Our research group tests X-ray sensor heads for a planetary rover. We need a hexapod positioning platform that aims, focuses and scans a head on the bench, with a fixture plate and a dummy head.

1. Quantity: three a year, for our own experiments.
2. Payload: 4.3 kg. The head's flange, 172 x 146 mm, bears upward and is held by two rows of three M3 screws from above (40 mm apart, rows 137.5 mm apart) and two 3 mm dowels. Its 140 x 100 mm face looks up.
3. Travel: a 25 x 25 mm field in 0.1 mm steps, 13 mm of focus, and 5 degrees of tilt each way from mid position. We would like the whole field at every focus height, but can live with less.
4. Speed: 1 mm/s in any direction.
5. It holds the head in any attitude with the power off. A blocked move must break nothing. After a power loss it finds its position without running into a stop.
6. Size: within 400 x 400 mm and 270 mm high in use, cable loops excluded. Mass: 11 kg at most, and 5 kg without the fixture plate, both with the dummy head.
7. It bolts to a test table with a 1 inch grid and 3/8 inch cap screws.
8. Our separate controller gives 28 V and 3.3 V, and up to 25 W in all.
9. The dummy head weighs at least 2 kg and shows an aiming point at least 60 mm above its face.
10. Environment: rock dust, with some runs in cold and in vacuum. The drives may be warmed first.
11. One faulty drive can be exchanged without dismantling the others.
12. This is a premium instrument; performance comes before cost. Our small precision workshop mills, turns and does simple sheet work. It has no wire erosion, and one technician assembles everything.

The designer's answer:

**What each strut must carry**

The head and a top frame of about 0.5 kg weigh 4.8 kg, or 47 N. The worst plain attitude is on edge, because the front pair of struts then takes nearly all the sideways load: 47 / (2 x 0.63) = 37 N a strut. Oblique attitudes may bring about 45 N of pull. I rate each strut for 50 N, with a slow peak of 150 N.

**A rectangular frame with three lugs**

A round, three-fold platform is the obvious layout. A ring that covers the corners of a 172 x 146 flange is at least 226 mm across, before any lugs. A rectangular frame follows the head at 202 x 177.5 mm, plus 5 mm at each lug, so I take that.

The lugs sit in the middle of the front and on both short sides. The struts stand on the corners of a base frame, two at each front corner and one at each back corner. The front pair leans 39 degrees and controls x. The side pairs lean 46 and 25 degrees in opposite directions, and control y. All three pairs share height and tilt.

**How much stroke**

Each strut is 111.5 mm between joint centres at mid stroke, and moves 10 mm each way. Height alone gives almost 11 mm each way, and y about 13. A 5 degree tilt takes at most about 8 mm of stroke.

The corners of the field are harder. At 12.5 mm in x and y, a side strut needs 0.72 x 12.5 + 0.04 x 12.5 = 9.5 mm, and about 1 mm more because it swings. The full field is therefore available over only about 1 mm of focus. Over all 13 mm the field shrinks to about 14 x 14. Covering everything would take about 15 mm each way and a barrel 10 mm longer. The brief accepts a smaller field, so I keep the short strut.

**Folding the drive into the strut**

Two feet at a front corner are only 25 mm apart, so a motor beside the screw would be in the way. I put a 15 mm geared stepper on the screw's axis. Set end to end, the parts would make the strut too long, so the screw ends in a bell that reaches 16 mm down over the gearhead. The bell also carries the thrust bearings, a preloaded 17 x 23 mm angular contact pair, which keep thrust off the gearhead. An Oldham coupling takes up 0.3 mm of misalignment.

**Screw, torque and blocked moves**

A ball screw could run back under load and might need a brake. A plain 6 x 1 mm stainless screw in bronze has a lead angle of 3.4 degrees and locks itself. With 24 steps and 91:1 gearing, one step is 1 / 2184 mm, or 0.46 micrometre.

At a friction of 0.18 the screw takes 0.72 mN m a newton, and preload and guides about 77 more. The rated load needs 0.72 x 50 + 77 = 113 mN m, and the peak 185. The gearhead gives 2.4 x 91 x 0.75 = 164 at 1 mm/s and 273 slowly, so the peak is for slow moves only.

Two nut halves are pushed apart by a spring: 14.7 N/mm x 4.4 mm = 65 N. That exceeds the 45 N pull, so the thread shows no play.

A blocked strut at full current could push with about 272 N and pull with 371. The foot bears 316. The controller therefore needs a current limit for each direction, which brings the stall to about 157 N out and 201 N in. If friction falls to 0.10 this may rise to 309 N.

**Joints without play**

A one-piece flexure would suit the foot, but the workshop cannot erode one. Pins in bushes would bring play and wear. I use four bought 1/4 inch flexural pivots round a milled titanium cross. Each bears 158 N, and a pair shares the thrust. They turn 15 degrees each way.

The top joint must also turn about the strut, so it is a hardened 7 mm ball between bronze seats. Four disc springs press it with about 72 N. A push above that moves the ball off its upper seat, by up to 0.6 mm before the springs are flat; the rated load stays below it.

**Position, heat and dust**

A Hall sensor beside a ring magnet reads the screw's angle. Two Hall switches face a magnet in the piston, and one is on anywhere below mid stroke. Each strut thus knows its way home, and all six home toward the middle.

The motor's heat passes through an aluminium flange and mount to the barrel. A thermistor cuts motor and heater at 60 C. A 1 W foil heater warms each drive before a cold run.

A PTFE wiper closes the barrel above, and an O-ring and potted leads close it below. Air is meant to pass through a sintered vent. A ribbed PTFE boot covers the ball joint with a gap of about 0.3 mm round the cap.

**Pieces for three sets a year**

No tooling pays at this volume, so nearly everything is milled or turned. The base frame is 7075 with 6 mm rails; the top frame is titanium. Their sloping seats are cut on an angle plate. Barrel, mount and cap are turned from 7075, and fits that must run true are cut in one chucking where the shape allows it. The socket bracket is laser-cut 5052, bent twice.

The dummy head is 6061: a centre plate, two ballast blocks and two trim plates. It comes to about 2.2 kg. A hardened pointer stands 66.5 mm above its face. The 20 mm fixture plate has four holes 279.4 x 203.2 mm apart, which is 11 x 8 inches.

**Leads and plugs**

Sensor and motor leads leave opposite ends of each foot through potted grooves. Slack loops let the foot swing, and the leads are then laced to eyes in the base frame. Each strut has its own 15-pole plug. Two sleeved cables leave through glands in the socket bracket.

**Assembly and exchange**

The drive is built and tested on bare lead ends, then joined to the foot. Nuts, tube, barrel, cap and ball joint follow from above. The finished struts are screwed to the base from below, and the base is bolted to the fixture plate. The platform rests on three gauge posts while each strut is run out into its lug and screwed.

To exchange a strut, the six plugs are drawn and its leads are unlaced. The base frame comes off the fixture plate, and then, with the platform propped, one screw at each end frees the strut. A dead strut cannot shorten itself, but the platform, then held by five, can be swung off it by the few millimetres that its foot pin needs. The other five stay whole.

**Check against the brief**

- Quantity: met; no process needs tooling that three sets cannot carry.
- Payload and head interface: met for a head centred near the top frame, with 37 N in the plain on-edge case against 50 N rated. The 45 N oblique case is to be tested. The frame's screw rows are 137.5 mm apart like the head's, and its 151 x 126.5 mm opening passes the 140 x 100 mm face.
- Field and focus: each met alone. The whole field at every height is missed: 14 x 14 mm over all 13 mm.
- Steps: 0.46 micrometre at the screw; accuracy at the head is to be tested.
- Tilt: met from mid position. Some mixes of shift and tilt would overturn a joint, and the controller must refuse them.
- Speed: missed for now. At full current the drive gives 164 mN m against 113 for the rated load, but the current limits cut this to about 164 x 190 / 273 = 114 running out, which is too thin, and 164 x 150 / 273 = 90 running in, where letting down the rated load takes 77 + 0.39 x 50 = 97. The limits must be raised, and the larger pivots named under "Blocked move" sized for the harder stall.
- Holding without power: met by the self-locking screw, whose lead angle of 3.4 degrees stays below the thread's friction angle, 6.6 degrees even at a friction of 0.10.
- Blocked move: missed for now, even with both current limits set. At low friction a single strut may reach 309 N against the foot's 316, which is too thin a margin to call met. A standing strut that its moving neighbours load is to be tested. Before release the feet need larger flexural pivots, sized for the load on a standing strut too; room for them is short at the front corners, so the two feet there must move further apart. Still to be worked out are the greatest load on a standing strut, the pivot that bears it, the fork, cross and yoke round that pivot, and the stroke and swing of the front struts from their new places. The model doesn't have these changes yet: it still shows the 1/4 inch pivots, and the two feet at each front corner 25 mm apart.
- Homing: to be tested; the switches show each strut its way to the middle.
- Size: met, 305 x 348 mm, and 241 mm high with the platform raised.
- Mass: met by estimate, 9.1 kg in all and 4.3 without the fixture plate.
- Test table: met; the four 10 mm holes, 11 x 8 inches apart, fit the grid and pass 3/8 inch (9.5 mm) screws.
- Power: met. Six motors take 9.6 W and the sensors under 1 W; the heaters are off while motors run.
- Dummy head: met, 2.2 kg and 66.5 mm.
- Dust, cold and vacuum: to be tested. The acetal guides, laminate washers and nylon glands are the doubtful pieces in vacuum. The glands must become metal ones, and the guides and washers a low-outgassing plastic such as PEEK; the model still has the old materials. The group has yet to name its lowest temperature, which decides the guides' play.
- Exchange of one drive: met, but all plugs must be drawn and the base must come off its plate.
- Workshop: met for the milled, turned and bent pieces, without wire erosion. The sensor boards, laser cutting, hard anodising, PTFE coating, hardening and ball grinding have to go outside. One technician can assemble it, as the gauge posts carry the platform.
- Cost: not costed.

design.py (build123d, millimetres) builds the pieces and their assembly, and ends with product, the parts list, where each made piece names the folder of its shop programs. Its other words: bodies: what moves as one, the first standing still; joins: how the copies of a body hold; joints: a tree, each at 0 in the pose drawn; stops: copies that meet at the end of a range; loops: pins that close a linkage; couples: gears, screws, belts and cables; cables: drawn only; order: each copy with the way it comes from, and how far; show: about six seconds of the product at work; in_place: wound, tied or threaded where it sits; yearly: how many are made in a year; spec: the ratings, loads, sizes and flows of such a product; drives: what moves each axis; tools: tool points with their payload; unit: two parts of one bought reducer or screw. Part 1 of 3:

FILE: design.py
"""Hexapod scanning platform of a rover's X-ray sensor head: the bench unit, with its dummy mass and fixture plate."""

from math import cos, radians, sqrt, tan

from build123d import *


UP = (Align.CENTER, Align.CENTER, Align.MIN)
DOWN = (Align.CENTER, Align.CENTER, Align.MAX)
FLIP = Rot(180, 0, 0)
SIDES = (1, -1)
PITCH = {1.6: 0.35, 2: 0.4, 2.5: 0.45, 3: 0.5, 4: 0.7, 6: 1}
CLEAR = {1.6: 1.8, 2: 2.2, 2.5: 2.7, 3: 3.4, 4: 4.5}
HEAD_ROOM = {1.6: 3.2, 2: 4, 2.5: 4.9, 3: 7}
FINE_D, FINE_PITCH = 11, 0.5  # the fine thread of tube and ball socket
FINE_CORE, FINE_RELIEF = FINE_D - FINE_PITCH, 10.2
SLIP, RUN = 0.03, 0.06  # off the shaft in a pilot and a running fit
PIN_PRESS, PIN_BOND, PIN_SLIP = -0.02, 0.02, 0.05  # on the reamed hole of a bought dowel pin
EDGE = 0.3  # lead-in chamfers

# Fixture plate
FIXTURE_W, FIXTURE_T, FIXTURE_CORNER, FIXTURE_Y, FIXTURE_EDGE = 305, 20, 10, -4, 0.5
BOLT_D, BOLT_BORE, BOLT_SINK = 10, 15, 11  # for 3/8 inch cap screws of a test table
BOLT_ROW, BOLT_FAR, BOLT_NEAR, BOLT_MID = 139.7, 101.6, 28.5, 69  # the far holes of two opposite rows, 11 x 8 inches apart, fit a table with a 1 inch grid
BOLTS = [*[(BOLT_ROW, side * y) for y in (BOLT_NEAR, BOLT_FAR) for side in SIDES], (BOLT_MID, 0), (BOLT_NEAR, 0)]  # one quarter of the pattern
SCRIBE_X, SCRIBE_L, SCRIBE_DEPTH = 145, 240, 0.3  # a V-line along the right edge

# Base frame
BASE_X, BASE_FRONT, BASE_BACK, RAIL_T = 116, -95, 90, 6
WINDOW_X, WINDOW_FRONT, WINDOW_BACK, BASE_R = 101, -82, 74, 4.5
BLOCK_X, BLOCK_KNEE, BLOCK_Y, BLOCK_H = 63, 92, -60, 32
POST_X, POST_Y, POST_H = 100, -78, 41
PAD_X, PAD_Y, PAD_H, GUSSET = 97, 78.5, 13, 12  # the back seats stand on pads, above the rails
EAR_X, EAR_R, EAR_Y, EAR_WASHER, BASE_SCREW_L = 122.5, 6, (-89, 76), (4.3, 9, 0.8), 14
RAIL_HOLES, SCALLOP_D = [(69.5, -91), (112, -62)], 9
BASE_DOWELS, BASE_DOWEL_D, BASE_DOWEL_L = [(-11.5, -88), (111, 14)], 3, 10
EYE_R, EYE_D, EYE_T, EYE_OUT, EYE_FILLET = 2.5, 2, 3, 2, 1.8  # eyes on the window's edge, open underneath, to which the leads are laced
FRONT_EYE_X, SIDE_EYE_Y, BACK_EYES_X = -3.5, 16, (72, -52, -82)  # those on the side and back rails lie under the leads
FOOT_WALL, FOOT_SCREW_L, FOOT_DOWEL_X, FOOT_DOWEL_D, FOOT_DOWEL_L = 2.5, 6, -5.5, 2, 6
FORK_DOWEL_GRIP, SEAT_DOWEL_HOLE = 2.5, 4
TOE_POCKET, TOE_FLOOR = (96, 117.6, 65, 78, 2), 4  # x from and to, y from and to, corner: room in the rail for the toe of a back fork

# Struts: the axes of each pair meet inside a lug of the top frame
FRONT_APEX, SIDE_APEX, BACK_APEX = (0, -75, 154.5), (100.5, 18, 155.5), (100.5, 20, 157.5)
FRONT_LEAN, SIDE_LEAN, SIDE_TILT, BACK_TILT = 39, 3.5, -46, 25
STROKE, SWING = 10, 15  # each way, in mm and degrees

FORK_L, FORK_W, FORK_BASE, FORK_SLOPE, PIVOT_H = 27, 16, 3.5, 50, 9
FORK_GAP, FORK_FLOOR, FORK_RIB_W, TOE_X = 17.4, 2.3, 6, 5  # ahead of TOE_X, a back fork is cut away above the rail
CHEEK_GAP, CHEEK_W, CHEEK_R, CHEEK_FILLET, YOKE_RIB_W = 11, 20.6, 4.2, 2.2, 2.5  # a rib runs from each cheek up the side of the bar
CROSS_L, CROSS_W, CROSS_T, CROSS_R = 16.4, 10, 8.4, 1
FLEX_D, FLEX_L, FLEX_GAP, FLEX_WALL = 6.35, 10.16, 0.5, 0.6  # the catalogue's 1/4 x 0.4 inch cantilever pivot; a pair bears 316 N
BAR_L, BAR_W, BAR_LOW, BAR_TOP, BAR_R, BAR_LOW_R = 43, 18, 4, 17, 5, 6
FLANGE_D, FLANGE_T, RECESS_D, RECESS = 27, 2.5, 24, 0.8
SLIT_W, SLIT_DEPTH, SLIT_PITCH = 1, 0.8, 1.6
SLIT_X, SLIT_L, SLIT_H, SLIT_COUNT = 11, 15, 9, 5
FORK_SLIT_Y, FORK_SLIT_H, FORK_SLIT_L = 5.4, 3.4, 4.2
BAR_HOLES_X, BAR_HOLES_H, BAR_HOLE_D, BAR_HOLE_DEPTH = (14.5, 18), 14.5, 1.5, 2
ROOM_L, ROOF_H, POCKET_D, POCKET_H = 29.6, 6.8, 15.6, 7.6  # rooms for the fork and for the motor
BAY_X, BAY_H = 8.6, 7.8  # beside the motor the roof is higher, for the swing of the fork's cheeks
TIE_BOLTS, TIE_BOLT_L, TIE_SEAT_H = [(x, y) for x in (8.5, -8.5) for y in (5.6, -5.6)], 16, 9

# Leads are laid in an open groove along the top of the bar, and potted there: this holds them, and shuts the strut
LEAD_D, LEAD_SLOT_W, POTTING_END, CABLE_D = 2, 3, 18.5, 8
POTTING_START, JACKET_X, NOTCH_X, RIBBON_R, RIBBON_T, BRANCH_D = 8.5, 14.5, 12.9, 12.2, 0.6, 3.5

# Geared stepper, in the catalogue sizes of a 15 x 16.4 motor and a three-stage head, ordered with a short shaft that has two flats
MOTOR_D, MOTOR_L, GEAR_L, GEAR_RATIO, MOTOR_H = 15, 16.4, 21.3, 91, 8
ROTOR_D, ROTOR_L, ROTOR_SHAFT_D, CARRIER_D, GEAR_WALL = 8, 12, 1.5, 11, 6
GEAR_PILOT_D, GEAR_PILOT_L, SHAFT_D, SHAFT_SHOULDER, SHAFT_FLATS = 7.6, 0.5, 3, 0.7, 2
HEATER_T, HEATER_L, HEATER_UP = 0.2, 6, 0.8

# Motor flange. It is bonded on the gearmotor in a jig that takes the gearhead by its pilot and face, so that its spigot and shoulder locate the output shaft; its screws only clamp it
MOTOR_BORE, PILOT_D, PILOT_L, MOTOR_FLANGE_T = 15.05, 16.8, 0.8, 1

# Oldham coupling between gearhead and screw, which takes up 0.3 each way, sideways and lengthways
HUB_D, HUB_L, HUB_FLANGE_T, TONGUE_W, COUPLING_FLOAT = 10, 2, 0.6, 5, 0.3
SLIDER_D, SLIDER_T, DRIVE_LUG_W, DRIVE_LUG_R, DRIVE_LUG_H = 14.6, 1.4, 2.5, 4.6, 1.3
SLIDER_WINDOW_L = 11.4  # its straight flanks carry the tongue's corners through the whole float, clear of its own round corners

# Motor mount, which also seats the thrust bearings
CORE_D, MOUNT_H, CAVITY_H = 25.4, 22.8, 9
RIBBON_ROOM_D, RIBBON_ROOM_H = 23.4, 3.8
BEARING_BORE, BEARING_D, BEARING_W, INNER_RING_D, OUTER_RING_BORE = 17, 23, 4, 18.8, 21.2  # size 71703
RING_D, RING_L, RING_BORE, RING_SLOT_W, RING_SLOT_DEPTH = 24, 2.7, 17.6, 1.5, 0.7
LOCKNUT_L, LOCKNUT_COLLAR_D, MAGNET_D, MAGNET_T, RUNNING_GAP = 2.5, 19.6, 20.8, 2, 0.3  # the ring magnet stops on the locknut's collar

# Encoder board: a strip along the motor mount, which stands on the thermal washer, with its parts facing inward
BOARD_L, BOARD_W, BOARD_T, BOARD_R, BOARD_ANGLE = 35.2, 4.6, 0.8, 12.05, 83
BOARD_PLAY, WINDOW_W, WINDOW_R, WINDOW_H = 0.1, 4, 10.2, 12.4
RIBBON_Z, HOME_SWITCH_Z = 2.2, (28.2, 33)
HOME_MAGNET_D, HOME_MAGNET_T, HOME_MAGNET_R, HOME_MAGNET_H = 4, 1, 9.1, 3.5

# Lead screw and nuts. The screw ends in a bell that reaches down round the gearhead and carries the bearings
SCREW_D, LEAD, RELIEF_D, RELIEF_L, THREAD_L = 6, 1, 4.6, 1.5, 36.4
BELL_BORE, BELL_CROWN, SHOULDER_D, SHOULDER_L = 15.4, 1.3, 18.6, 1
TIP_D, TIP_L, GUIDE_L, CLIP_GROOVE_D, CLIP_GROOVE_W = 4, 4.2, 2.5, 3.2, 0.65  # groove for DIN 6799 3.2
PISTON_D, PISTON_L, SKIRT_D, SKIRT_L, SPIGOT_L, NECK_D, NECK_L, NECK_BORE = 20.5, 8.5, 17.5, 7.3, 4, 7.2, 7.1, 6.2
TIP_GROOVE_W, TIP_GROOVE_R = 2.2, 9.6  # grooves along the piston pass the tips of the cap screws, by 0.5 at the worst
DOG_W, DOG_SLOT_L, DOG_L, PRELOAD_NUT_D, PRELOAD_NUT_L = 3, 2.5, 3.5, 10.2, 3.5
SPRING_D, SPRING_WIRE, SPRING_COILS, SPRING_L, SPRING_FREE = 10.1, 1.3, 2.5, 8.6, 13  # 14.7 N/mm in stainless wire (G 70 GPa): 65 N, against the rated 50 N and the head's greatest pull of 45 N
# The spring is wound to 0.2 each way; between neck and tube it has room for 0.3 each way, besides the 0.1 by which it grows when pressed

# The barrel has three like grooves, so that it goes on in any of three ways: for the board, for the guide key and for the air
GROOVE_W, GROOVE_R, GROOVE_ANGLES = 4.8, 12.95, [BOARD_ANGLE + turn for turn in (0, 120, 240)]
GUIDE_KEY_R, GUIDE_KEY_NECK_R, GUIDE_KEY_RAMP, KEY_SLOT_R = 8.75, 11.7, (34, 35.5), 8.2
GUIDE_KEY_PLAY = 0.12  # off the key's width, in the piston's slot and in the anodised groove

# Barrel and shoulder cap
BARREL_D, BARREL_L, BAND_D, BAND_L, WASHER_D, WASHER_T = 28, 36.5, 29.4, 12.5, 28, 1
BARREL_SPIGOT_D, BARREL_SPIGOT_L = 24, 10.5
SEAL_BORE, SEAL_CORD, SEAL_ROOM_D, SEAL_ROOM_H, WASHER_TOP_D = 26, 1, 28.1, 0.7, 25.2  # an O-ring, squeezed by 20% between barrel and washer, shuts the foot
KEY_ANGLES, SCREW_ANGLES, BAND_SCREW_H, BAND_SCREW_R = (0, 120, 240), (60, 180, 300), 7.5, 13.4
KEY_W, KEY_L, KEY_R, KEY_SCREW_Y, KEY_SCREW_R = 3, 6, 11.2, 3.5, 13.2
KEY_PLAY, KEY_POCKET_L, WASHER_PLAY = 0.1, 6.4, 0.1  # the barrel's height is set by its inner shoulder alone
MARK_D, MARK_DEPTH, MARK_STEP, VENT_H, VENT_L = 1.5, 0.8, 3.3, 25, 3
CAP_SKIRT, CAP_CONE, CAP_L, CAP_NECK_D, CAP_SCREW_H, CAP_SCREW_R = 8.5, 6.5, 19, 22, 3.5, 12.9
CAP_ROOF, CAP_LIP_T, GUIDE_BUSH_D, TUBE_ROOM, WIPER_T = 14.5, 0.6, 14.8, 13.4, 0.8
WIPER_BORE, WIPER_D, WIPER_PLAY, WIPER_LAND, WIPER_ROOT_D = 12.8, 14.6, 0.05, 0.3, 13.8  # its lip stretches by 0.1 over the coated tube, and it fills 80% of its gland
RETAINER_T, RETAINER_R, RETAINER_SCREWS, RETAINER_HOLES = 1.5, 8.8, (0, 45, 90, 180, 225, 270), (135, 315)
BARREL_TURNS = (120, 0, 120, 120, 240, 240)  # how each barrel is clocked on its foot

# Upper tube and ball joint
TUBE_D, TUBE_L, TUBE_FLATS, TUBE_FLAT_L, TUBE_SCREW_DROP, TUBE_TURN = 13, 47, 12.3, 7, 3.5, -40
TUBE_BORE, TUBE_PLAY, NUT_FLOAT = 9, 0.12, 0.3  # the play leaves room for the coat
SOCKET_SPIGOT, SOCKET_FLANGE_T, SOCKET_THREAD_L, SOCKET_L, SOCKET_BORE, SOCKET_FLOOR = 6, 0.8, 3.5, 11, 8.2, 4
DISC_SPRING, DISC_COUNT = (4.2, 8, 0.3, 0.45), 4  # DIN 2093 B8: bore, outside, thickness, fitted height; four in series, 0.4 down and 0.6 from flat, press with 72 N
SHIM_T = 0.2  # chosen for each joint in steps of 0.05, which is 8 N
BALL_D, BALL_POLE, SEAT_T, SEAT_GAP, SEAT_BORE = 7, 3.1, 2, 1, 5.4
STUD_NECK_D, STUD_FLANGE_D, STUD_FLANGE_T, STUD_H, STUD_THREAD_L, STUD_RELIEF = 3.2, 5.2, 0.8, 6.3, 4, (1.8, 0.9)
STUD_KEY, STUD_KEY_DEPTH, STUD_PILOT_DEPTH = 2, 1.8, 2.2  # a hexagon socket within the flat at the ball's pole
COLLAR_D, SOCKET_CAP_BAND, SOCKET_CAP_L, SOCKET_CAP_FLATS, SOCKET_CAP_MOUTH, DOME_D = 15, 1.6, 6, 14, 6.8, 14.4
BOOT_D, BOOT_ROOT_D, BOOT_L, BOOT_RIBS, RIB_R, BOOT_GROOVE = 19, 16.6, 6, 3, 0.7, 0.5
BOOT_BORE = 14.7  # a rigid skirt: its bore leaves a labyrinth gap over the dome of the socket cap
COLLAR_STEP, COLLAR_T, COLLAR_NECK_D, COLLAR_NECK_L = 1.3, 2.9, 7, 4.5
CONE_D, CONE_H, CONE_PLAY, COLLAR_FLATS, COLLAR_FLAT_L = 5.4, 1.1, 0.1, 6, 3.5  # a 90 degree cone leads the collar into its lug and keeps it there; the shoulder round it bears
BARB_D, CUFF_D, CUFF_T = 13.3, 13, 0.8  # the cuff of the boot stretches by 2.3% to snap over a barb on the collar
LUG_REACH, LUG_WALL, LUG_SCREW_L = 9, 3, 6

# Top frame
FRAME_Z, FRAME_T, FRAME_X, FRAME_FRONT, FRAME_BACK, FRONT_R, BACK_R = 152, 10, 101, -76.5, 101, 31, 20
WALL_X, WALL_FRONT, WALL_BACK, WALL_R, REBATE_W, REBATE_DEPTH = 86, -62, 85.5, 12, 2.5, 1
LEDGE_W, LEDGE_T, LEDGE_R = 10.5, 3, 4
LUG_FLAT, LUG_OUT, LUG_DROP, LUG_KEEL_W, LUG_KEEL_IN, SIDE_LUG_Y, LUG_R = 18, 5, 10, 19, 8, 19, 3.2
LUG_SLOT_L, LUG_SLOT_W, LUG_SLOT_DEPTH, LUG_HOLES_Z, LUG_HOLE_D, LUG_HOLE_DEPTH = 13, 5.2, 5, (-0.5, -4.3), 1.6, 2
SIDE_HOLES_AHEAD = 3  # in a side lug the holes stand over the tip of its keel
WALL_HOLES_X, WALL_HOLE_Z, WALL_HOLE_D = (-53, -17.5, 17.5, 53), 6, 4.2
RIM_HOLE_D, RIM_HOLE_DEPTH = 1, 2
RIM_HOLES = [*[(23 * k, -67) for k in range(-3, 4)], *[(side * 90, 22 * k - 45) for side in SIDES for k in range(6)]]  # rows along the front and the sides
FRAME_SCREWS, FRAME_SCREW_L = [(x, y) for y in (WALL_FRONT + 5, WALL_BACK - 5) for x in (-40, 0, 40)], 10
FRAME_DOWELS, FRAME_DOWEL_D, FRAME_DOWEL_L, FRAME_DOWEL_SINK = [(-20, WALL_FRONT + 5), (20, WALL_BACK - 5)], 3, 8, 5  # they locate the dummy mass or the head

# Dummy mass
FACE_L, FACE_W, FACE_H, FACE_CORNER = 140, 100, 12, 2.5
FACE_HOLES, FACE_HOLE_DEPTH = [(-23.5, -23), (-23.5, -12), (-2.5, -24), (-2.5, -12), (4, -30.5), (4, -19), (25, -31), (25, -20)], 8
PLATE_FRONT, PLATE_BACK, PLATE_T, KEEL_X = -61, 85, 4, 50
BALLAST_W, BALLAST_L, BALLAST_H, BALLAST_Y, TRIM_T = 36, 170, 16.5, -1, 4
BALLAST_SCREW_X, BALLAST_SCREW_Y, BALLAST_SCREW_L = 60, 35, 30
POINTER_AT, POINTER_D, POINTER_L, POINTER_TIP, POINTER_TIP_D = (0, 22), 5, 76.5, 2.3, 1.4
POINTER_SINK, POINTER_HOLE_D, POINTER_STEM, POINTER_RELIEF = 10, 5.1, 7, 1.5  # sunk in the plate, so that a knock does not bend the stem

# One plug for each strut, and their sockets: Micro-D size 15 to MIL-DTL-83513
BRACKET_AT, BRACKET_W, BRACKET_H, BRACKET_BACK, BRACKET_T = (-81, 126), 56, 39, -40, 2
SOCKET_X, SOCKET_ROWS, SOCKET_PLAY, BRACKET_SCREWS = 12.5, (12, 22, 32), 0.2, [(-19, -12), (6, -12)]
BOLT_NOTCH_X, BOLT_NOTCH_Y, BOLT_NOTCH_H = 12, -19, 5  # it leaves a bolt hole of the fixture free
D_FLANGE, D_BODY, D_SHELL, D_NOSE, PLUG_TAIL = (23.5, 7.8, 2.4), (13.8, 6.8, 3.6), (13.9, 6.3, 5), (12.3, 4.7, 4.6), 6  # length, width, height
JACK_X, JACK_FLATS, JACK_STUD_L, JACK_THREAD, JACK_SCREW_L = 9.1, 3.2, 5, 3.8, 5

# The bracket's back wall grips each sleeved cable in an M16 x 1.5 gland
GLAND_X, GLAND_D, GLAND_PITCH, GLAND_HOLE, GLAND_THREAD, GLAND_FLATS, GLAND_HEX_T, GLAND_NUT_T = 15, 16, 1.5, 16.4, 8, 19, 3.5, 3
GLAND_BORE, GLAND_NECK_D, GLAND_CAP_D, GLAND_CAP_Z, GLAND_L, GLAND_SEAL_L = 10.2, 15.2, 21.2, (5.5, 19), 25, 8

# Heights along a strut, from the barrel's lower edge, at mid stroke
PIVOT_Z = -WASHER_T - FLANGE_T - BAR_TOP
SEAT_Z = PIVOT_Z - PIVOT_H
MOTOR_Z = PIVOT_Z + MOTOR_H
GEAR_FACE_Z = MOTOR_Z + MOTOR_L + GEAR_L
SCREW_Z = CAVITY_H + RUNNING_GAP
ENCODER_Z = SCREW_Z + MAGNET_T / 2  # in the ring magnet's middle plane
HUB_Z = GEAR_FACE_Z + SHAFT_SHOULDER
EXIT_Z = PIVOT_Z + BAR_TOP
BEARING_Z = SCREW_Z + LOCKNUT_L
RING_Z = BEARING_Z + 2 * BEARING_W
JOURNAL_END = RING_Z - SCREW_Z  # this and the next four are along the screw
BELL_DEPTH = HUB_Z + HUB_L + COUPLING_FLOAT - SCREW_Z
BELL_L = BELL_DEPTH + BELL_CROWN
THREAD_START = BELL_L + RELIEF_L
THREAD_END = THREAD_START + THREAD_L
NUT_Z = RING_Z + RING_L + STROKE
TUBE_Z = NUT_Z + PISTON_L
SPRING_Z = TUBE_Z + SPIGOT_L
SOCKET_Z = TUBE_Z + TUBE_L - SOCKET_SPIGOT
DISC_Z = SOCKET_Z + SOCKET_FLOOR + SHIM_T
BALL_Z = DISC_Z + DISC_COUNT * DISC_SPRING[3] + SEAT_T + SEAT_GAP
SOCKET_CAP_Z = SOCKET_Z + SOCKET_SPIGOT + SOCKET_FLANGE_T
COLLAR_Z = BALL_Z + STUD_H
COLLAR_L = COLLAR_STEP + COLLAR_T + COLLAR_NECK_L
LUG_Z = COLLAR_Z + COLLAR_L
APEX_Z = LUG_Z + LUG_REACH


def strut_place(apex, side, lean, tilt):
    """A strut's frame: z along it, x along the bar of its foot."""
    return Pos(side * apex[0], *apex[1:]) * Rot(0, -side * lean, 0) * Rot(tilt, 0, 0) * Rot(0, 0, -90) * Pos(0, 0, -APEX_Z)


def radial(angle, r, z, across=0):
    """A place on a round piece, with its z pointing outward."""
    return Rot(0, 0, angle) * Pos(r, across, z) * Rot(0, 90, 0)


LAYOUT = [("front", -1), ("front", 1), ("side", 1), ("back", 1), ("back", -1), ("side", -1)]
LINES = {"front": (FRONT_APEX, FRONT_LEAN, 0), "side": (SIDE_APEX, SIDE_LEAN, SIDE_TILT), "back": (BACK_APEX, SIDE_LEAN, BACK_TILT)}
STRUTS = [strut_place(LINES[kind][0], side, *LINES[kind][1:]) for kind, side in LAYOUT]
BACK_STRUTS = [strut for strut, (kind, _) in zip(STRUTS, LAYOUT) if kind == "back"]
FORE_STRUTS = [strut for strut, (kind, _) in zip(STRUTS, LAYOUT) if kind != "back"]
BARRELS = [strut * Rot(0, 0, turn) for strut, turn in zip(STRUTS, BARREL_TURNS)]
TUBES = [strut * Rot(0, 0, TUBE_TURN) for strut in STRUTS]
SEATS = [Pos(0, 0, -FIXTURE_T) * strut * Pos(0, 0, SEAT_Z) for strut in STRUTS]  # on the base frame
LUG_SEATS = [Pos(0, 0, -FRAME_Z) * strut * Pos(0, 0, LUG_Z) * FLIP for strut in STRUTS]  # on the top frame

# What is cut square to a strut at its seat: height, x from and to, y from and to (outward on the right side)
SEAT_CUTS = {"front": [(5.5, -26, 26, -32, 12), (0, -26, 14.5, -11.5, 11.5)], "side": [(8.5, -34, -10, -20, 0), (0, -39, 16, -11.5, 16)], "back": [(0, -20, TOE_X, -17, 9.2), (2, -20, 2, -17, 14)]}
LUG_CUTS = {"front": (-12, 12, -13, 11), "side": (-12, 14, -12, 12), "back": (-5.5, 15, -12, 12)}

BAND_SCREWS = [radial(angle, BAND_SCREW_R, BAND_SCREW_H) for angle in SCREW_ANGLES]
BAND_SCREWS += [radial(angle, KEY_SCREW_R, BAND_SCREW_H, side * KEY_SCREW_Y) for angle in KEY_ANGLES for side in SIDES]
KEYS = [radial(angle, KEY_R, BAND_SCREW_H) for angle in KEY_ANGLES]
CAP_SCREWS = [radial(angle, CAP_SCREW_R, CAP_SCREW_H) for angle in SCREW_ANGLES]
RING_SCREWS = [Rot(0, 0, angle) * Pos(RETAINER_R, 0, 0) for angle in RETAINER_SCREWS]
RING_HOLES = [Rot(0, 0, angle) * Pos(RETAINER_R, 0, 0) for angle in RETAINER_HOLES]
BOARD = radial(BOARD_ANGLE, BOARD_R + BOARD_T, 0) * Rot(0, 180, 0)  # x points up the strut, and z inward
HOME_MAGNET = radial(BOARD_ANGLE, HOME_MAGNET_R, HOME_MAGNET_H)
GUIDE_KEY = Rot(0, 0, GROOVE_ANGLES[1])
DISCS = [Pos(0, 0, (k // 2 * 2 + 1) * DISC_SPRING[3]) * (Location() if k % 2 else FLIP) for k in range(DISC_COUNT)]
TUBE_SCREWS = [radial(angle, TUBE_FLATS / 2, 0) for angle in (0, 180)]
PIVOTS = (0, 180, 90, 270)  # the first two lie in the fork, the others in the yoke
FLEX_PIVOTS = [radial(angle, across / 2, 0) for angle, across in zip(PIVOTS, (FORK_L, FORK_L, CHEEK_W, CHEEK_W))]
FLEX_HALF, FLEX_HOLE_D = (FLEX_L - FLEX_GAP) / 2, FLEX_D + PIN_BOND
EYES = [Pos(FRONT_EYE_X, WINDOW_FRONT + EYE_OUT), *[Pos(side * (WINDOW_X - EYE_OUT), SIDE_EYE_Y) * Rot(0, 0, side * 90) for side in SIDES],
        *[Pos(x, WINDOW_BACK - EYE_OUT) * Rot(0, 0, 180) for x in BACK_EYES_X]]  # y points into the window
EYE_HOLES = [(round(eye.position.X, 3), round(eye.position.Y, 3)) for eye in EYES]
EARS = [(side * EAR_X, y) for side in SIDES for y in EAR_Y]
BOLT_HOLES = [spot for x, y in BOLTS for spot in ((x, y), (-y, x), (-x, -y), (y, -x))]
LUGS = [Pos(0, FRAME_FRONT) * Rot(0, 0, 180), *[Pos(side * FRAME_X, SIDE_LUG_Y) * Rot(0, 0, -side * 90) for side in SIDES]]  # y points outward
LUG_SLOTS = [Pos(0, FRONT_APEX[1]), *[Pos(side * SIDE_APEX[0], SIDE_LUG_Y) * Rot(0, 0, 90) for side in SIDES]]
BALLAST_SCREWS = [(side * BALLAST_SCREW_X, BALLAST_Y + end * BALLAST_SCREW_Y) for side in SIDES for end in SIDES]
BALLAST_HOLES = [(BALLAST_SCREW_X - KEEL_X - BALLAST_W / 2, end * BALLAST_SCREW_Y) for end in SIDES]


def half_section(*corners):
    """The sketch of a turned piece, from corners (diameter, z). A third number chamfers the corner, or rounds it if negative."""
    with BuildSketch(Plane.XZ) as sketch:
        with BuildLine():
            Polyline([(d / 2, z) for d, z, *_ in corners], close=True)
        make_face()
        for d, z, size in (corner for corner in corners if len(corner) == 3):
            vertex = sketch.vertices().sort_by_distance((d / 2, z, 0))[0]
            chamfer(vertex, size) if size > 0 else fillet(vertex, -size)
    return sketch.sketch


def sleeve(bore, outside, length, edge=0):
    """The sketch of a plain ring that stands on z = 0."""
    broken = (edge,) if edge else ()
    return half_section((bore, 0), (outside, 0, *broken), (outside, length, *broken), (bore, length))


def panel(x0, x1, y0, y1, r=0):
    """A rectangle between its sides, with round corners if r is given."""
    with BuildSketch() as sketch:
        with Locations(((x0 + x1) / 2, (y0 + y1) / 2)):
            RectangleRounded(abs(x1 - x0), abs(y1 - y0), r) if r else Rectangle(abs(x1 - x0), abs(y1 - y0))
    return sketch.sketch


def hole(d, depth, above=0):
    """A flat-bottomed hole at the current places, open for some way above them."""
    with Locations((0, 0, above)):
        Cylinder(d / 2, depth + above, align=DOWN, mode=Mode.SUBTRACT)


def core_depth(d, depth):
    """How deep the tap drill goes for a blind thread."""
    return depth + 2 * PITCH[d]


def tapped(d, depth):
    """A blind thread at the current places, with the tap drill's run-out."""
    hole(d, depth)
    hole(d - PITCH[d], core_depth(d, depth))


def countersunk(d, depth):
    """A clearance hole for an ISO 10642 screw at the current places."""
    hole(CLEAR[d], depth)
    Cone(d / 2, 1.12 * d, 0.62 * d, align=DOWN, mode=Mode.SUBTRACT)


def flats(across, z0, z1, angle=0):
    """Two spanner flats."""
    with Locations(*[radial(angle + turn, across / 2, (z0 + z1) / 2) for turn in (0, 180)]):
        Box(z1 - z0, across, across / 2, align=UP, mode=Mode.SUBTRACT)


def seat_cuts(kind, side):
    """Height and outline of each cut at one strut's seat on the base frame."""
    return [(z, panel(x0, x1, side * y0, side * y1, BASE_R)) for z, x0, x1, y0, y1 in SEAT_CUTS[kind]]


def lug_cut(kind, side):
    """Outline of the cut at one strut's seat under the top frame."""
    x0, x1, y0, y1 = LUG_CUTS[kind]
    return panel(x0, x1, -side * y0, -side * y1, LUG_R)


def fixture_outline():
    with BuildSketch() as sketch:
        Rectangle(FIXTURE_W, FIXTURE_W)
        chamfer(sketch.vertices(), FIXTURE_CORNER)
    return sketch.sketch


FIXTURE_EARS = [(x, y - FIXTURE_Y) for x, y in EARS]
FIXTURE_DOWELS = [(x, y - FIXTURE_Y) for x, y in BASE_DOWELS]
FIXTURE_BRACKET = [(BRACKET_AT[0] - x, BRACKET_AT[1] - y - FIXTURE_Y) for x, y in BRACKET_SCREWS]
FIXTURE_THREAD, DOWEL_SINK = 10, 6


def make_fixture_plate():
    with BuildPart() as plate:
        extrude(fixture_outline(), -FIXTURE_T)
        chamfer(plate.edges().group_by(Axis.Z)[-1], FIXTURE_EDGE)
        with Locations(*BOLT_HOLES):
            hole(BOLT_D, FIXTURE_T)
            hole(BOLT_BORE, BOLT_SINK)
            Cone(BOLT_BORE / 2, BOLT_BORE / 2 + FIXTURE_EDGE, FIXTURE_EDGE, align=DOWN, mode=Mode.SUBTRACT)
        with BuildSketch(Plane.XZ):
            Polygon((SCRIBE_X - SCRIBE_DEPTH, 0), (SCRIBE_X, -SCRIBE_DEPTH), (SCRIBE_X + SCRIBE_DEPTH, 0), align=None)
        extrude(amount=SCRIBE_L / 2, both=True, mode=Mode.SUBTRACT)
        with Locations(*FIXTURE_EARS):
            tapped(4, FIXTURE_THREAD)
        with Locations(*FIXTURE_BRACKET):
            tapped(3, FIXTURE_THREAD)
        with Locations(*FIXTURE_DOWELS):
            hole(BASE_DOWEL_D + PIN_PRESS, DOWEL_SINK + 1)
    return plate.part


def base_outline():
    with BuildSketch() as sketch:
        add(panel(-BASE_X, BASE_X, BASE_FRONT, BASE_BACK))
        for y in EAR_Y:
            with Locations((0, y)):
                SlotCenterToCenter(2 * EAR_X, 2 * EAR_R)
        roots = [v for v in sketch.vertices() if abs(abs(v.X) - BASE_X) < 0.01 and BASE_FRONT + 1 < v.Y < BASE_BACK - 1]
        fillet(roots, BASE_R)
    return sketch.sketch


def base_window():
    half = [(BLOCK_X, WINDOW_FRONT), (BLOCK_KNEE, BLOCK_Y), (WINDOW_X, BLOCK_Y), (WINDOW_X, WINDOW_BACK - GUSSET), (WINDOW_X - GUSSET, WINDOW_BACK)]
    with BuildSketch() as sketch:
        Polygon(*half, *[(-x, y) for x, y in reversed(half)], align=None)
        fillet([v for v in sketch.vertices() if abs(abs(v.X) - BLOCK_KNEE) > 0.01], BASE_R)
        with Locations(*[eye * Pos(0, -EYE_R) for eye in EYES]):
            SlotCenterToCenter(2 * EYE_R, 2 * EYE_R, rotation=90, mode=Mode.SUBTRACT)
        roots = [(eye * Pos(side * EYE_R, -EYE_OUT)).position for eye in EYES for side in SIDES]
        fillet([sketch.vertices().sort_by_distance(root)[0] for root in roots], EYE_FILLET)
    return sketch.sketch


def eye_relief():
    """What is cut away under one eye."""
    half = EYE_R + 2 * EYE_FILLET
    return panel(-half, half, -EYE_OUT, half, EYE_FILLET)


def toe_pockets():
    x0, x1, *rest = TOE_POCKET
    return [panel(side * x0, side * x1, *rest) for side in SIDES]


def base_levels():
    """Height and plan of the corner blocks, their posts and the back pads, before the window is cut."""
    plans = ((BLOCK_H, BLOCK_X, BASE_FRONT, BLOCK_Y), (POST_H, POST_X, BASE_FRONT, POST_Y), (PAD_H, PAD_X, PAD_Y, BASE_BACK))
    return [(h, panel(side * x, side * BASE_X, y0, y1)) for h, x, y0, y1 in plans for side in SIDES]


def base_blank():
    """The base frame before its seats and holes are cut."""
    with BuildPart() as frame:
        extrude(base_outline(), RAIL_T)
        for height, plan in base_levels():
            extrude(plan, height)
        extrude(base_window(), POST_H, mode=Mode.SUBTRACT)
        for eye in EYES:
            extrude(eye * eye_relief(), RAIL_T - EYE_T, mode=Mode.SUBTRACT)
        for pocket in toe_pockets():
            extrude(Pos(0, 0, TOE_FLOOR) * pocket, RAIL_T, mode=Mode.SUBTRACT)
    return frame.part


def make_base_frame():
    with BuildPart() as frame:
        add(base_blank())
        for seat, (kind, side) in zip(SEATS, LAYOUT):
            for z, outline in seat_cuts(kind, side):
                extrude(seat * Pos(0, 0, z) * outline, POST_H, mode=Mode.SUBTRACT)
        with Locations(*SEATS):
            hole(CLEAR[3], FOOT_WALL)
            with Locations((0, 0, -FOOT_WALL)):
                hole(HEAD_ROOM[3], POST_H)
            with Locations((FOOT_DOWEL_X, 0, 0)):
                hole(FOOT_DOWEL_D + PIN_BOND, SEAT_DOWEL_HOLE)
        with Locations(*[(side * x, y, RAIL_T) for x, y in RAIL_HOLES for side in SIDES]):
            hole(SCALLOP_D, 0, above=BLOCK_H)
            countersunk(3, RAIL_T)
        for spots, d in ((EARS, CLEAR[4]), (BASE_DOWELS, BASE_DOWEL_D + PIN_SLIP), (EYE_HOLES, EYE_D)):
            with Locations(*[(x, y, RAIL_T) for x, y in spots]):
                hole(d, RAIL_T)
    return frame.part


def fork_profile():
    peak = PIVOT_H + CHEEK_R / cos(radians(FORK_SLOPE))
    eave = peak - FORK_W / 2 * tan(radians(FORK_SLOPE))
    with BuildSketch(Plane.YZ) as sketch:
        Polygon((-FORK_W / 2, 0), (FORK_W / 2, 0), (FORK_W / 2, eave), (0, peak), (-FORK_W / 2, eave), align=None)
        fillet(sketch.vertices().sort_by(Axis.Y)[-1], CHEEK_R)
    return sketch.sketch


FORK_SLITS = [side * FORK_SLIT_Y + step * SLIT_PITCH for side in SIDES for step in (-1, 0, 1)]


def make_foot_fork():
    with BuildPart() as fork:
        extrude(fork_profile(), FORK_L / 2, both=True)
        with Locations((0, 0, FORK_FLOOR)):
            Box(FORK_GAP, FORK_W, 2 * PIVOT_H, align=UP, mode=Mode.SUBTRACT)
        Box(FORK_GAP, FORK_RIB_W, FORK_BASE, align=UP)
        with Locations((0, 0, FORK_BASE)):
            hole(3, FORK_BASE)
        with Locations((FOOT_DOWEL_X, 0, FORK_BASE)):
            hole(FOOT_DOWEL_D + PIN_BOND, FORK_BASE)
        with Locations(radial(0, FORK_L / 2, PIVOT_H)):
            hole(FLEX_HOLE_D, FORK_L)
        with BuildSketch(*[Plane(radial(angle, FORK_L / 2, FORK_SLIT_H)) for angle in PIVOTS[:2]]):
            with Locations(*[(0, y) for y in FORK_SLITS]):
                SlotOverall(FORK_SLIT_L, SLIT_W)
        extrude(amount=-SLIT_DEPTH, mode=Mode.SUBTRACT)
    return fork.part


TOE = Pos(TOE_X, 0, 0) * Rot(0, -BACK_TILT, 0) * FLIP


def make_back_fork():
    with BuildPart() as fork:
        add(make_foot_fork())
        with Locations(TOE):
            Box(FORK_L, FORK_W, PIVOT_H, align=(Align.MIN, Align.CENTER, Align.MIN), mode=Mode.SUBTRACT)
    return fork.part


def make_joint_cross():
    with BuildPart() as cross:
        with BuildSketch():
            RectangleRounded(CROSS_L, CROSS_W, CROSS_R)
        extrude(amount=CROSS_T / 2, both=True)
        with Locations(radial(0, CROSS_L / 2, 0), radial(90, CROSS_L / 2, 0)):
            hole(FLEX_HOLE_D, CROSS_L)
    return cross.part


def make_flex_outer():
    with BuildPart() as half:
        revolve(half_section((FLEX_D - 2 * FLEX_WALL, 0), (FLEX_D, 0, 0.1), (FLEX_D, -FLEX_HALF), (FLEX_D - 2 * FLEX_WALL, -FLEX_HALF)))
    return half.part


def make_flex_inner():
    """The half that turns, with its core; the crossed leaves inside are left out"""
    core, bore, top = FLEX_D - 2 * FLEX_WALL - RUN, FLEX_D - 4 * FLEX_WALL, FLEX_HALF - FLEX_L
    with BuildPart() as half:
        revolve(half_section((bore, -FLEX_L), (FLEX_D, -FLEX_L, 0.1), (FLEX_D, top), (core, top), (core, -FLEX_GAP), (bore, -FLEX_GAP)))
    return half.part


def yoke_profile():
    with BuildSketch(Plane.XZ) as sketch:
        add(panel(-BAR_L / 2, BAR_L / 2, BAR_LOW, BAR_TOP))
        fillet(sketch.vertices().group_by(Axis.Y)[-1], BAR_R)
        fillet(sketch.vertices().group_by(Axis.Y)[0], BAR_LOW_R)
        with Locations((0, BAR_LOW)):
            SlotCenterToCenter(2 * BAR_LOW, 2 * CHEEK_R, rotation=90)
        fillet(sketch.vertices().sort_by_distance((0, BAR_LOW, 0))[:2], CHEEK_FILLET)
    return sketch.sketch


YOKE_TOP = BAR_TOP + FLANGE_T
YOKE_SLITS = [(side * SLIT_X, SLIT_H + (k - SLIT_COUNT // 2) * SLIT_PITCH) for side in SIDES for k in range(SLIT_COUNT)]
BAR_HOLES = [radial(angle, BAR_W / 2, BAR_HOLES_H, side * x) for angle in PIVOTS[2:] for side in SIDES for x in BAR_HOLES_X]


def yoke_room():
    return panel(-ROOM_L / 2, ROOM_L / 2, -CHEEK_GAP / 2, CHEEK_GAP / 2, CHEEK_FILLET)


def yoke_bays():
    return [panel(side * BAY_X, side * ROOM_L / 2, -CHEEK_GAP / 2, CHEEK_GAP / 2, CHEEK_FILLET) for side in SIDES]


def yoke_rib():
    """The boss round a pivot, and the rib that runs from it into the flange."""
    with BuildSketch(Plane.XZ) as sketch:
        Circle(CHEEK_R)
        add(panel(-YOKE_RIB_W / 2, YOKE_RIB_W / 2, 0, YOKE_TOP))
        add(panel(-CHEEK_R, CHEEK_R, BAR_TOP, YOKE_TOP))
        fillet([v for v in sketch.vertices() if abs(abs(v.X) - YOKE_RIB_W / 2) < 0.01], CHEEK_FILLET)
    return sketch.sketch


def make_foot_yoke():
    with BuildPart() as yoke:
        extrude(yoke_profile(), BAR_W / 2, both=True)
        extrude(yoke_rib(), CHEEK_W / 2, both=True)
        with Locations((0, 0, YOKE_TOP)):
            Cylinder(FLANGE_D / 2, FLANGE_T, align=DOWN)
            hole(RECESS_D, RECESS)
            hole(POCKET_D, YOKE_TOP - POCKET_H)
        with BuildSketch(Plane.YZ):
            with Locations((0, YOKE_TOP)):
                SlotCenterToCenter(2 * FLANGE_T, LEAD_SLOT_W, rotation=90)
        extrude(amount=BAR_L / 2, both=True, mode=Mode.SUBTRACT)
        extrude(Pos(0, 0, ROOF_H) * yoke_room(), -ROOF_H - CHEEK_R, mode=Mode.SUBTRACT)
        for bay in yoke_bays():
            extrude(bay, BAY_H, mode=Mode.SUBTRACT)
        with Locations(*[(x, y, TIE_SEAT_H) for x, y in TIE_BOLTS]):
            hole(HEAD_ROOM[2], TIE_SEAT_H)
            hole(CLEAR[2], 0, above=YOKE_TOP)
        with Locations(radial(90, CHEEK_W / 2, 0)):
            hole(FLEX_HOLE_D, CHEEK_W)
        with Locations(*BAR_HOLES):
            hole(BAR_HOLE_D, BAR_HOLE_DEPTH)
        with BuildSketch(Plane.XZ.offset(BAR_W / 2), Plane.XZ.offset(SLIT_DEPTH - BAR_W / 2)):
            with Locations(*YOKE_SLITS):
                SlotOverall(SLIT_L, SLIT_W)
        extrude(amount=-SLIT_DEPTH, mode=Mode.SUBTRACT)
    return yoke.part


def washer_notch():
    return panel(0, NOTCH_X, -LEAD_SLOT_W / 2, LEAD_SLOT_W / 2, 1)


def potting_bead():
    """The compound in the yoke's groove: up to the washer's rim, and then a round bead along the lead."""
    with BuildPart() as bead:
        with BuildSketch(Plane.YZ.offset(POTTING_START)):
            add(panel(-LEAD_SLOT_W / 2, LEAD_SLOT_W / 2, EXIT_Z, WASHER_PLAY - WASHER_T))
        extrude(amount=WASHER_D / 2 - POTTING_START)
        with Locations(radial(0, POTTING_START, EXIT_Z)):
            Cylinder(LEAD_SLOT_W / 2, POTTING_END - POTTING_START, align=UP)
    return bead.part


def make_motor_potting():
    with BuildPart() as potting:
        add(potting_bead())
        with Locations((0, 0, -WASHER_T - RECESS)):
            hole(RECESS_D, 0, above=WASHER_T)
        with Locations(radial(0, POTTING_END, EXIT_Z)):
            hole(LEAD_D, POTTING_END)
    return potting.part


CORE_BEND_R = JACKET_X - RIBBON_R


def make_sensor_potting():
    """It fills the washer's notch too, where the cores come down; their way is drawn as that of one core"""
    bend = EXIT_Z + CORE_BEND_R
    with BuildPart() as potting:
        add(potting_bead())
        extrude(washer_notch() & panel(POTTING_START, WASHER_D, -LEAD_SLOT_W, LEAD_SLOT_W), -WASHER_T)
        with Locations(radial(0, POTTING_END, EXIT_Z)):
            hole(LEAD_D, POTTING_END - JACKET_X)
        with BuildLine(Plane.XZ) as path:
            Line((RIBBON_R, 0), (RIBBON_R, bend))
            CenterArc((JACKET_X, bend), CORE_BEND_R, 180, 90)
        with BuildSketch():
            with Locations((RIBBON_R, 0)):
                Circle(RIBBON_T / 2)
        sweep(path=path.line, mode=Mode.SUBTRACT)
    return potting.part


def make_encoder_board():
    with BuildPart() as board:
        extrude(panel(0, BOARD_L, -BOARD_W / 2, BOARD_W / 2), BOARD_T)
    return board.part


def make_stepper_stator():
    wall, shaft, room = (MOTOR_L - ROTOR_L) / 2 - 0.2, ROTOR_SHAFT_D + SLIP, ROTOR_D + 0.4
    with BuildPart() as stator:
        revolve(half_section((shaft, 0), (MOTOR_D, 0, EDGE), (MOTOR_D, MOTOR_L), (shaft, MOTOR_L), (shaft, MOTOR_L - wall), (room, MOTOR_L - wall), (room, wall), (shaft, wall)))
    return stator.part


def make_stepper_rotor():
    with BuildPart() as rotor:
        Cylinder(ROTOR_SHAFT_D / 2, MOTOR_L + 3, align=UP)
        with Locations((0, 0, MOTOR_L / 2)):
            Cylinder(ROTOR_D / 2, ROTOR_L)
    return rotor.part


def make_gearhead_case():
    shaft, room = SHAFT_D + SLIP, CARRIER_D + 0.4
    with BuildPart() as case:
        revolve(half_section((room, -GEAR_L), (MOTOR_D, -GEAR_L), (MOTOR_D, 0, EDGE), (GEAR_PILOT_D, 0), (GEAR_PILOT_D, GEAR_PILOT_L), (shaft, GEAR_PILOT_L), (shaft, -GEAR_WALL), (room, -GEAR_WALL)))
    return case.part


def make_gearhead_output():
    top, end = -GEAR_WALL - 0.05, SHAFT_SHOULDER + HUB_L
    with BuildPart() as output:
        revolve(half_section((ROTOR_SHAFT_D + 0.2, 0.2 - GEAR_L), (CARRIER_D, 0.2 - GEAR_L), (CARRIER_D, top), (SHAFT_D, top), (SHAFT_D, end, 0.2), (0, end), (0, 3.2 - GEAR_L), (ROTOR_SHAFT_D + 0.2, 3.2 - GEAR_L)))
        with Locations(*[radial(angle, SHAFT_FLATS / 2, end) for angle in (90, 270)]):
            Box(2 * HUB_L, SHAFT_D, 1, align=UP, mode=Mode.SUBTRACT)
    return output.part


def shaft_hole():
    """The hole for the gearhead's shaft, with its two flats."""
    with BuildSketch() as sketch:
        Circle((SHAFT_D + PIN_BOND) / 2)
        Rectangle(2 * SHAFT_D, SHAFT_FLATS + PIN_BOND, mode=Mode.INTERSECT)
    return sketch.sketch


def make_coupling_hub():
    """It stops on the shoulders of the shaft's flats, and its flange keeps the slider off the gearhead."""
    with BuildPart() as hub:
        revolve(half_section((0, 0), (HUB_D, 0), (HUB_D, HUB_L, EDGE), (0, HUB_L)))
        with Locations(*[radial(angle, (TONGUE_W - SLIP) / 2, (HUB_FLANGE_T + HUB_L) / 2) for angle in (90, 270)]):
            Box(HUB_L - HUB_FLANGE_T, HUB_D, HUB_D, align=UP, mode=Mode.SUBTRACT)
        extrude(shaft_hole(), HUB_L, mode=Mode.SUBTRACT)
    return hub.part


def slider_window():
    return panel(-SLIDER_WINDOW_L / 2, SLIDER_WINDOW_L / 2, -TONGUE_W / 2, TONGUE_W / 2, 1)


def slider_lugs():
    half = (DRIVE_LUG_W - SLIP) / 2
    return [panel(-half, half, side * DRIVE_LUG_R, side * SLIDER_D / 2) for side in SIDES]


def make_coupling_slider():
    """It slides along the hub's tongue, and across that by its lugs in the slots of the screw's crown."""
    top = SLIDER_T + DRIVE_LUG_H
    with BuildPart() as slider:
        Cylinder(SLIDER_D / 2, SLIDER_T, align=UP)
        for lug in slider_lugs():
            extrude(lug, top)
        revolve(half_section((0, 0), (SLIDER_D, 0), (SLIDER_D, top, EDGE), (0, top)), mode=Mode.INTERSECT)
        extrude(slider_window(), SLIDER_T, mode=Mode.SUBTRACT)
    return slider.part


TIE_THREAD, RING_THREAD_END, RING_CORE = 4.2, RING_Z - 0.2, RING_D - FINE_PITCH
BOARD_SEAT = radial(BOARD_ANGLE, BOARD_R, 0)


def board_cuts():
    """Depth under the board's seat, and outline, of its groove, of the window for its parts, and of the notch through the thread."""
    half, depth = (BOARD_W + BOARD_PLAY) / 2, BOARD_R - WINDOW_R
    return [(0, panel(WINDOW_W, -MOUNT_H - WINDOW_W, -half, half)), (depth, panel(WINDOW_W, -WINDOW_H, -WINDOW_W / 2, WINDOW_W / 2, 1)),
            (depth, panel(EDGE - RING_THREAD_END, -MOUNT_H - WINDOW_W, -half, half, 1))]


def flange_notch():
    """It clears the wires on the board."""
    return Rot(0, 0, BOARD_ANGLE) * panel(WINDOW_R, CORE_D, -WINDOW_W / 2, WINDOW_W / 2, 1)


def make_motor_flange():
    """Its spigot slides in the motor mount, and its pilot in the thermal washer; the yoke's screws clamp it between the two."""
    spigot, top = PILOT_D - SLIP, CAVITY_H - 0.2
    with BuildPart() as flange:
        revolve(half_section((MOTOR_BORE, -PILOT_L), (spigot, -PILOT_L, EDGE), (spigot, 0), (RIBBON_ROOM_D, 0), (RIBBON_ROOM_D, MOTOR_FLANGE_T), (spigot, MOTOR_FLANGE_T), (spigot, top, EDGE),
                             (MOTOR_BORE, top, EDGE)))
        with Locations(*TIE_BOLTS):
            hole(CLEAR[2], 0, above=MOTOR_FLANGE_T)
        extrude(flange_notch(), MOTOR_FLANGE_T, mode=Mode.SUBTRACT)
    return flange.part

def make_motor_mount():
    outside, foot, run_out = CORE_D - RUN, MOTOR_FLANGE_T, RING_THREAD_END - 2 * FINE_PITCH
    with BuildPart() as mount:
        revolve(half_section((PILOT_D, foot, EDGE), (RIBBON_ROOM_D, foot), (RIBBON_ROOM_D, RIBBON_ROOM_H), (outside, RIBBON_ROOM_H), (outside, MOUNT_H, EDGE),
                             (RING_D, MOUNT_H), (RING_D, RING_THREAD_END), (RING_CORE, RING_THREAD_END), (RING_CORE, run_out), (BEARING_D, run_out - EDGE), (BEARING_D, BEARING_Z),
                             (OUTER_RING_BORE, BEARING_Z), (OUTER_RING_BORE, CAVITY_H), (PILOT_D, CAVITY_H)))
        with Locations(*[Pos(x, y, foot) * FLIP for x, y in TIE_BOLTS]):
            tapped(2, TIE_THREAD)
        with Locations(*BAND_SCREWS):
            hole(1.6, CORE_D / 3)
        with BuildSketch(*[Plane(spot) for spot in KEYS]):
            SlotOverall(KEY_POCKET_L, KEY_W)
        extrude(amount=KEY_W, mode=Mode.SUBTRACT)
        for depth, outline in board_cuts():
            extrude(BOARD_SEAT * Pos(0, 0, -depth) * outline, WINDOW_W, mode=Mode.SUBTRACT)
    return mount.part


def make_bearing_retainer():
    """It presses on the outer rings alone, and its top is the piston's lower stop."""
    relief = SHOULDER_L + RUNNING_GAP
    with BuildPart() as ring:
        revolve(half_section((OUTER_RING_BORE, 0), (RING_D, 0, EDGE), (RING_D, RING_L, EDGE), (RING_BORE, RING_L), (RING_BORE, relief), (OUTER_RING_BORE, relief)))
        with Locations((0, 0, RING_L)):
            Box(2 * RING_D, RING_SLOT_W, RING_SLOT_DEPTH, align=DOWN, mode=Mode.SUBTRACT)
    return ring.part


def make_locknut():
    with BuildPart() as nut:
        revolve(half_section((BEARING_BORE, 0), (INNER_RING_D, 0, 0.2), (INNER_RING_D, MAGNET_T), (LOCKNUT_COLLAR_D, MAGNET_T), (LOCKNUT_COLLAR_D, LOCKNUT_L, 0.2), (BEARING_BORE, LOCKNUT_L)))
        Box(2 * INNER_RING_D, RING_SLOT_W, RING_SLOT_DEPTH, align=UP, mode=Mode.SUBTRACT)
    return nut.part


DRIVE_SLOTS = [radial(angle, DRIVE_LUG_R - COUPLING_FLOAT, BELL_L) for angle in (90, 270)]
DRIVE_SLOT_L = 2 * BELL_CROWN + DRIVE_LUG_W


def make_lead_screw():
    tip, groove, end, shoulder = TIP_D - SLIP, THREAD_END + GUIDE_L + 0.05, THREAD_END + TIP_L, JOURNAL_END + SHOULDER_L
    with BuildPart() as screw:
        revolve(half_section((0, BELL_DEPTH), (BELL_BORE, BELL_DEPTH), (BELL_BORE, 0, 0.15), (BEARING_BORE, 0, EDGE), (BEARING_BORE, JOURNAL_END), (SHOULDER_D, JOURNAL_END), (SHOULDER_D, shoulder),
                             (BEARING_BORE, shoulder), (BEARING_BORE, BELL_L, EDGE), (RELIEF_D, BELL_L), (RELIEF_D, THREAD_START), (SCREW_D, THREAD_START), (SCREW_D, THREAD_END, 0.6), (tip, THREAD_END),
                             (tip, groove), (CLIP_GROOVE_D, groove), (CLIP_GROOVE_D, groove + CLIP_GROOVE_W), (tip, groove + CLIP_GROOVE_W), (tip, end, EDGE), (0, end)))
        with BuildSketch(*[Plane(spot) for spot in DRIVE_SLOTS]):
            SlotOverall(DRIVE_SLOT_L, DRIVE_LUG_W)
        extrude(amount=BEARING_BORE / 2, mode=Mode.SUBTRACT)
    return screw.part


TIP_GROOVES = [radial(angle, TIP_GROOVE_R, PISTON_L / 2) for angle in SCREW_ANGLES]


def make_drive_nut():
    outside, spigot, top = PISTON_D - RUN, PISTON_L + SPIGOT_L, PISTON_L + SPIGOT_L + NECK_L
    with BuildPart() as nut:
        revolve(half_section((SKIRT_D, 0, EDGE), (outside, 0, EDGE), (outside, PISTON_L, EDGE), (FINE_RELIEF, PISTON_L), (FINE_RELIEF, PISTON_L + 1), (FINE_D, PISTON_L + 1), (FINE_D, spigot, EDGE),
                             (NECK_D, spigot), (NECK_D, top, 0.2), (NECK_BORE, top), (NECK_BORE, spigot), (SCREW_D, spigot), (SCREW_D, SKIRT_L), (SKIRT_D, SKIRT_L)))
        with Locations((0, 0, top)):
            Box(2 * NECK_D, DOG_W, DOG_SLOT_L, align=DOWN, mode=Mode.SUBTRACT)
        with Locations(GUIDE_KEY * radial(0, KEY_SLOT_R, PISTON_L / 2)):
            Box(PISTON_L, GROOVE_W, PISTON_D / 2, align=UP, mode=Mode.SUBTRACT)
        with Locations(*TIP_GROOVES):
            Box(PISTON_L, TIP_GROOVE_W, PISTON_D / 2, align=UP, mode=Mode.SUBTRACT)
        with Locations(HOME_MAGNET):
            hole(HOME_MAGNET_D + PIN_SLIP, 0, above=2 * HOME_MAGNET_T)
    return nut.part


def guide_key_profile():
    back, top = GROOVE_R - PIN_BOND, BARREL_L + BARREL_SPIGOT_L
    with BuildSketch(Plane.XZ) as sketch:
        Polygon((GUIDE_KEY_R, MOUNT_H), (back, MOUNT_H), (back, GUIDE_KEY_RAMP[0]), (GUIDE_KEY_NECK_R, GUIDE_KEY_RAMP[1]), (GUIDE_KEY_NECK_R, top), (GUIDE_KEY_R, top), align=None)
    return sketch.sketch


def make_guide_key():
    with BuildPart() as key:
        extrude(guide_key_profile(), (GROOVE_W - GUIDE_KEY_PLAY) / 2, both=True)
        chamfer(key.edges().group_by(Axis.Z)[0], EDGE)
    return key.part


def make_preload_nut():
    with BuildPart() as nut:
        revolve(half_section((NECK_BORE, -DOG_L), (NECK_D, -DOG_L, 0.2), (NECK_D, 0), (PRELOAD_NUT_D, 0), (PRELOAD_NUT_D, PRELOAD_NUT_L, 0.2), (SCREW_D, PRELOAD_NUT_L), (SCREW_D, 0), (NECK_BORE, 0)))
        with Locations(*[radial(angle, (DOG_W - RUN) / 2, -DOG_L / 2) for angle in (90, 270)]):
            Box(DOG_L, NECK_D, NECK_D, align=UP, mode=Mode.SUBTRACT)
    return nut.part


def make_ring(bore, outside, length, edge=0):
    with BuildPart() as ring:
        revolve(sleeve(bore, outside, length, edge))
    return ring.part


def make_preload_spring():
    return make_ring(SPRING_D - 2 * SPRING_WIRE, SPRING_D, SPRING_L)


def make_tip_guide():
    return make_ring(TIP_D, TUBE_BORE - RUN, GUIDE_L, EDGE)


def make_thermal_washer():
    """Clamped between yoke and motor flange, which it pilots and keeps apart. Its closed rim carries the barrel's O-ring, and the sensor cores come down through its notch."""
    spigot, low, rim = RECESS_D - SLIP, -WASHER_T - RECESS, WASHER_PLAY - WASHER_T
    with BuildPart() as washer:
        revolve(half_section((PILOT_D, low), (spigot, low, 0.2), (spigot, rim), (WASHER_D, rim), (WASHER_D, -WASHER_PLAY), (WASHER_TOP_D, -WASHER_PLAY), (WASHER_TOP_D, 0), (PILOT_D, 0)))
        with Locations(*TIE_BOLTS):
            hole(CLEAR[2], -low)
        extrude(washer_notch(), low, mode=Mode.SUBTRACT)
    return washer.part


def make_foot_seal():
    with BuildPart() as seal:
        Torus((SEAL_BORE + SEAL_CORD) / 2, SEAL_CORD / 2)
    return seal.part


def make_guide_bush():
    return make_ring(TUBE_D, GUIDE_BUSH_D - SLIP, CAP_L - CAP_ROOF - CAP_LIP_T - WIPER_T, 0.2)


def make_wiper():
    top = WIPER_T - WIPER_PLAY
    with BuildPart() as wiper:
        revolve(half_section((WIPER_ROOT_D, 0), (WIPER_D, 0), (WIPER_D, top), (WIPER_BORE, top), (WIPER_BORE, top - WIPER_LAND)))
    return wiper.part


TUBE_THREAD, NUT_ROOM, SOCKET_ROOM = SPIGOT_L + 1, SPIGOT_L + SPRING_L + PRELOAD_NUT_L + NUT_FLOAT, SOCKET_SPIGOT + 0.5


def make_upper_tube():
    outside = TUBE_D - TUBE_PLAY
    with BuildPart() as tube:
        revolve(half_section((FINE_D, 0), (outside, 0, 0.2), (outside, TUBE_L, 0.2), (FINE_CORE, TUBE_L, EDGE), (FINE_CORE, TUBE_L - SOCKET_ROOM), (TUBE_BORE, TUBE_L - SOCKET_ROOM),
                             (TUBE_BORE, NUT_ROOM), (FINE_CORE, NUT_ROOM), (FINE_CORE, TUBE_THREAD), (FINE_D, TUBE_THREAD)))
        flats(TUBE_FLATS, TUBE_L - TUBE_FLAT_L, TUBE_L)
        with Locations(Pos(0, 0, TUBE_L - TUBE_SCREW_DROP) * TUBE_SCREWS[0]):
            hole(CLEAR[1.6], TUBE_D)
    return tube.part


BAND_MARKS = [radial(angle, BAND_D / 2, BAND_SCREW_H - MARK_STEP) for angle in SCREW_ANGLES]
CAP_MARKS = [radial(angle, BARREL_D / 2, CAP_SCREW_H + MARK_STEP) for angle in SCREW_ANGLES]
VENT = radial(0, BARREL_D / 2, VENT_H)
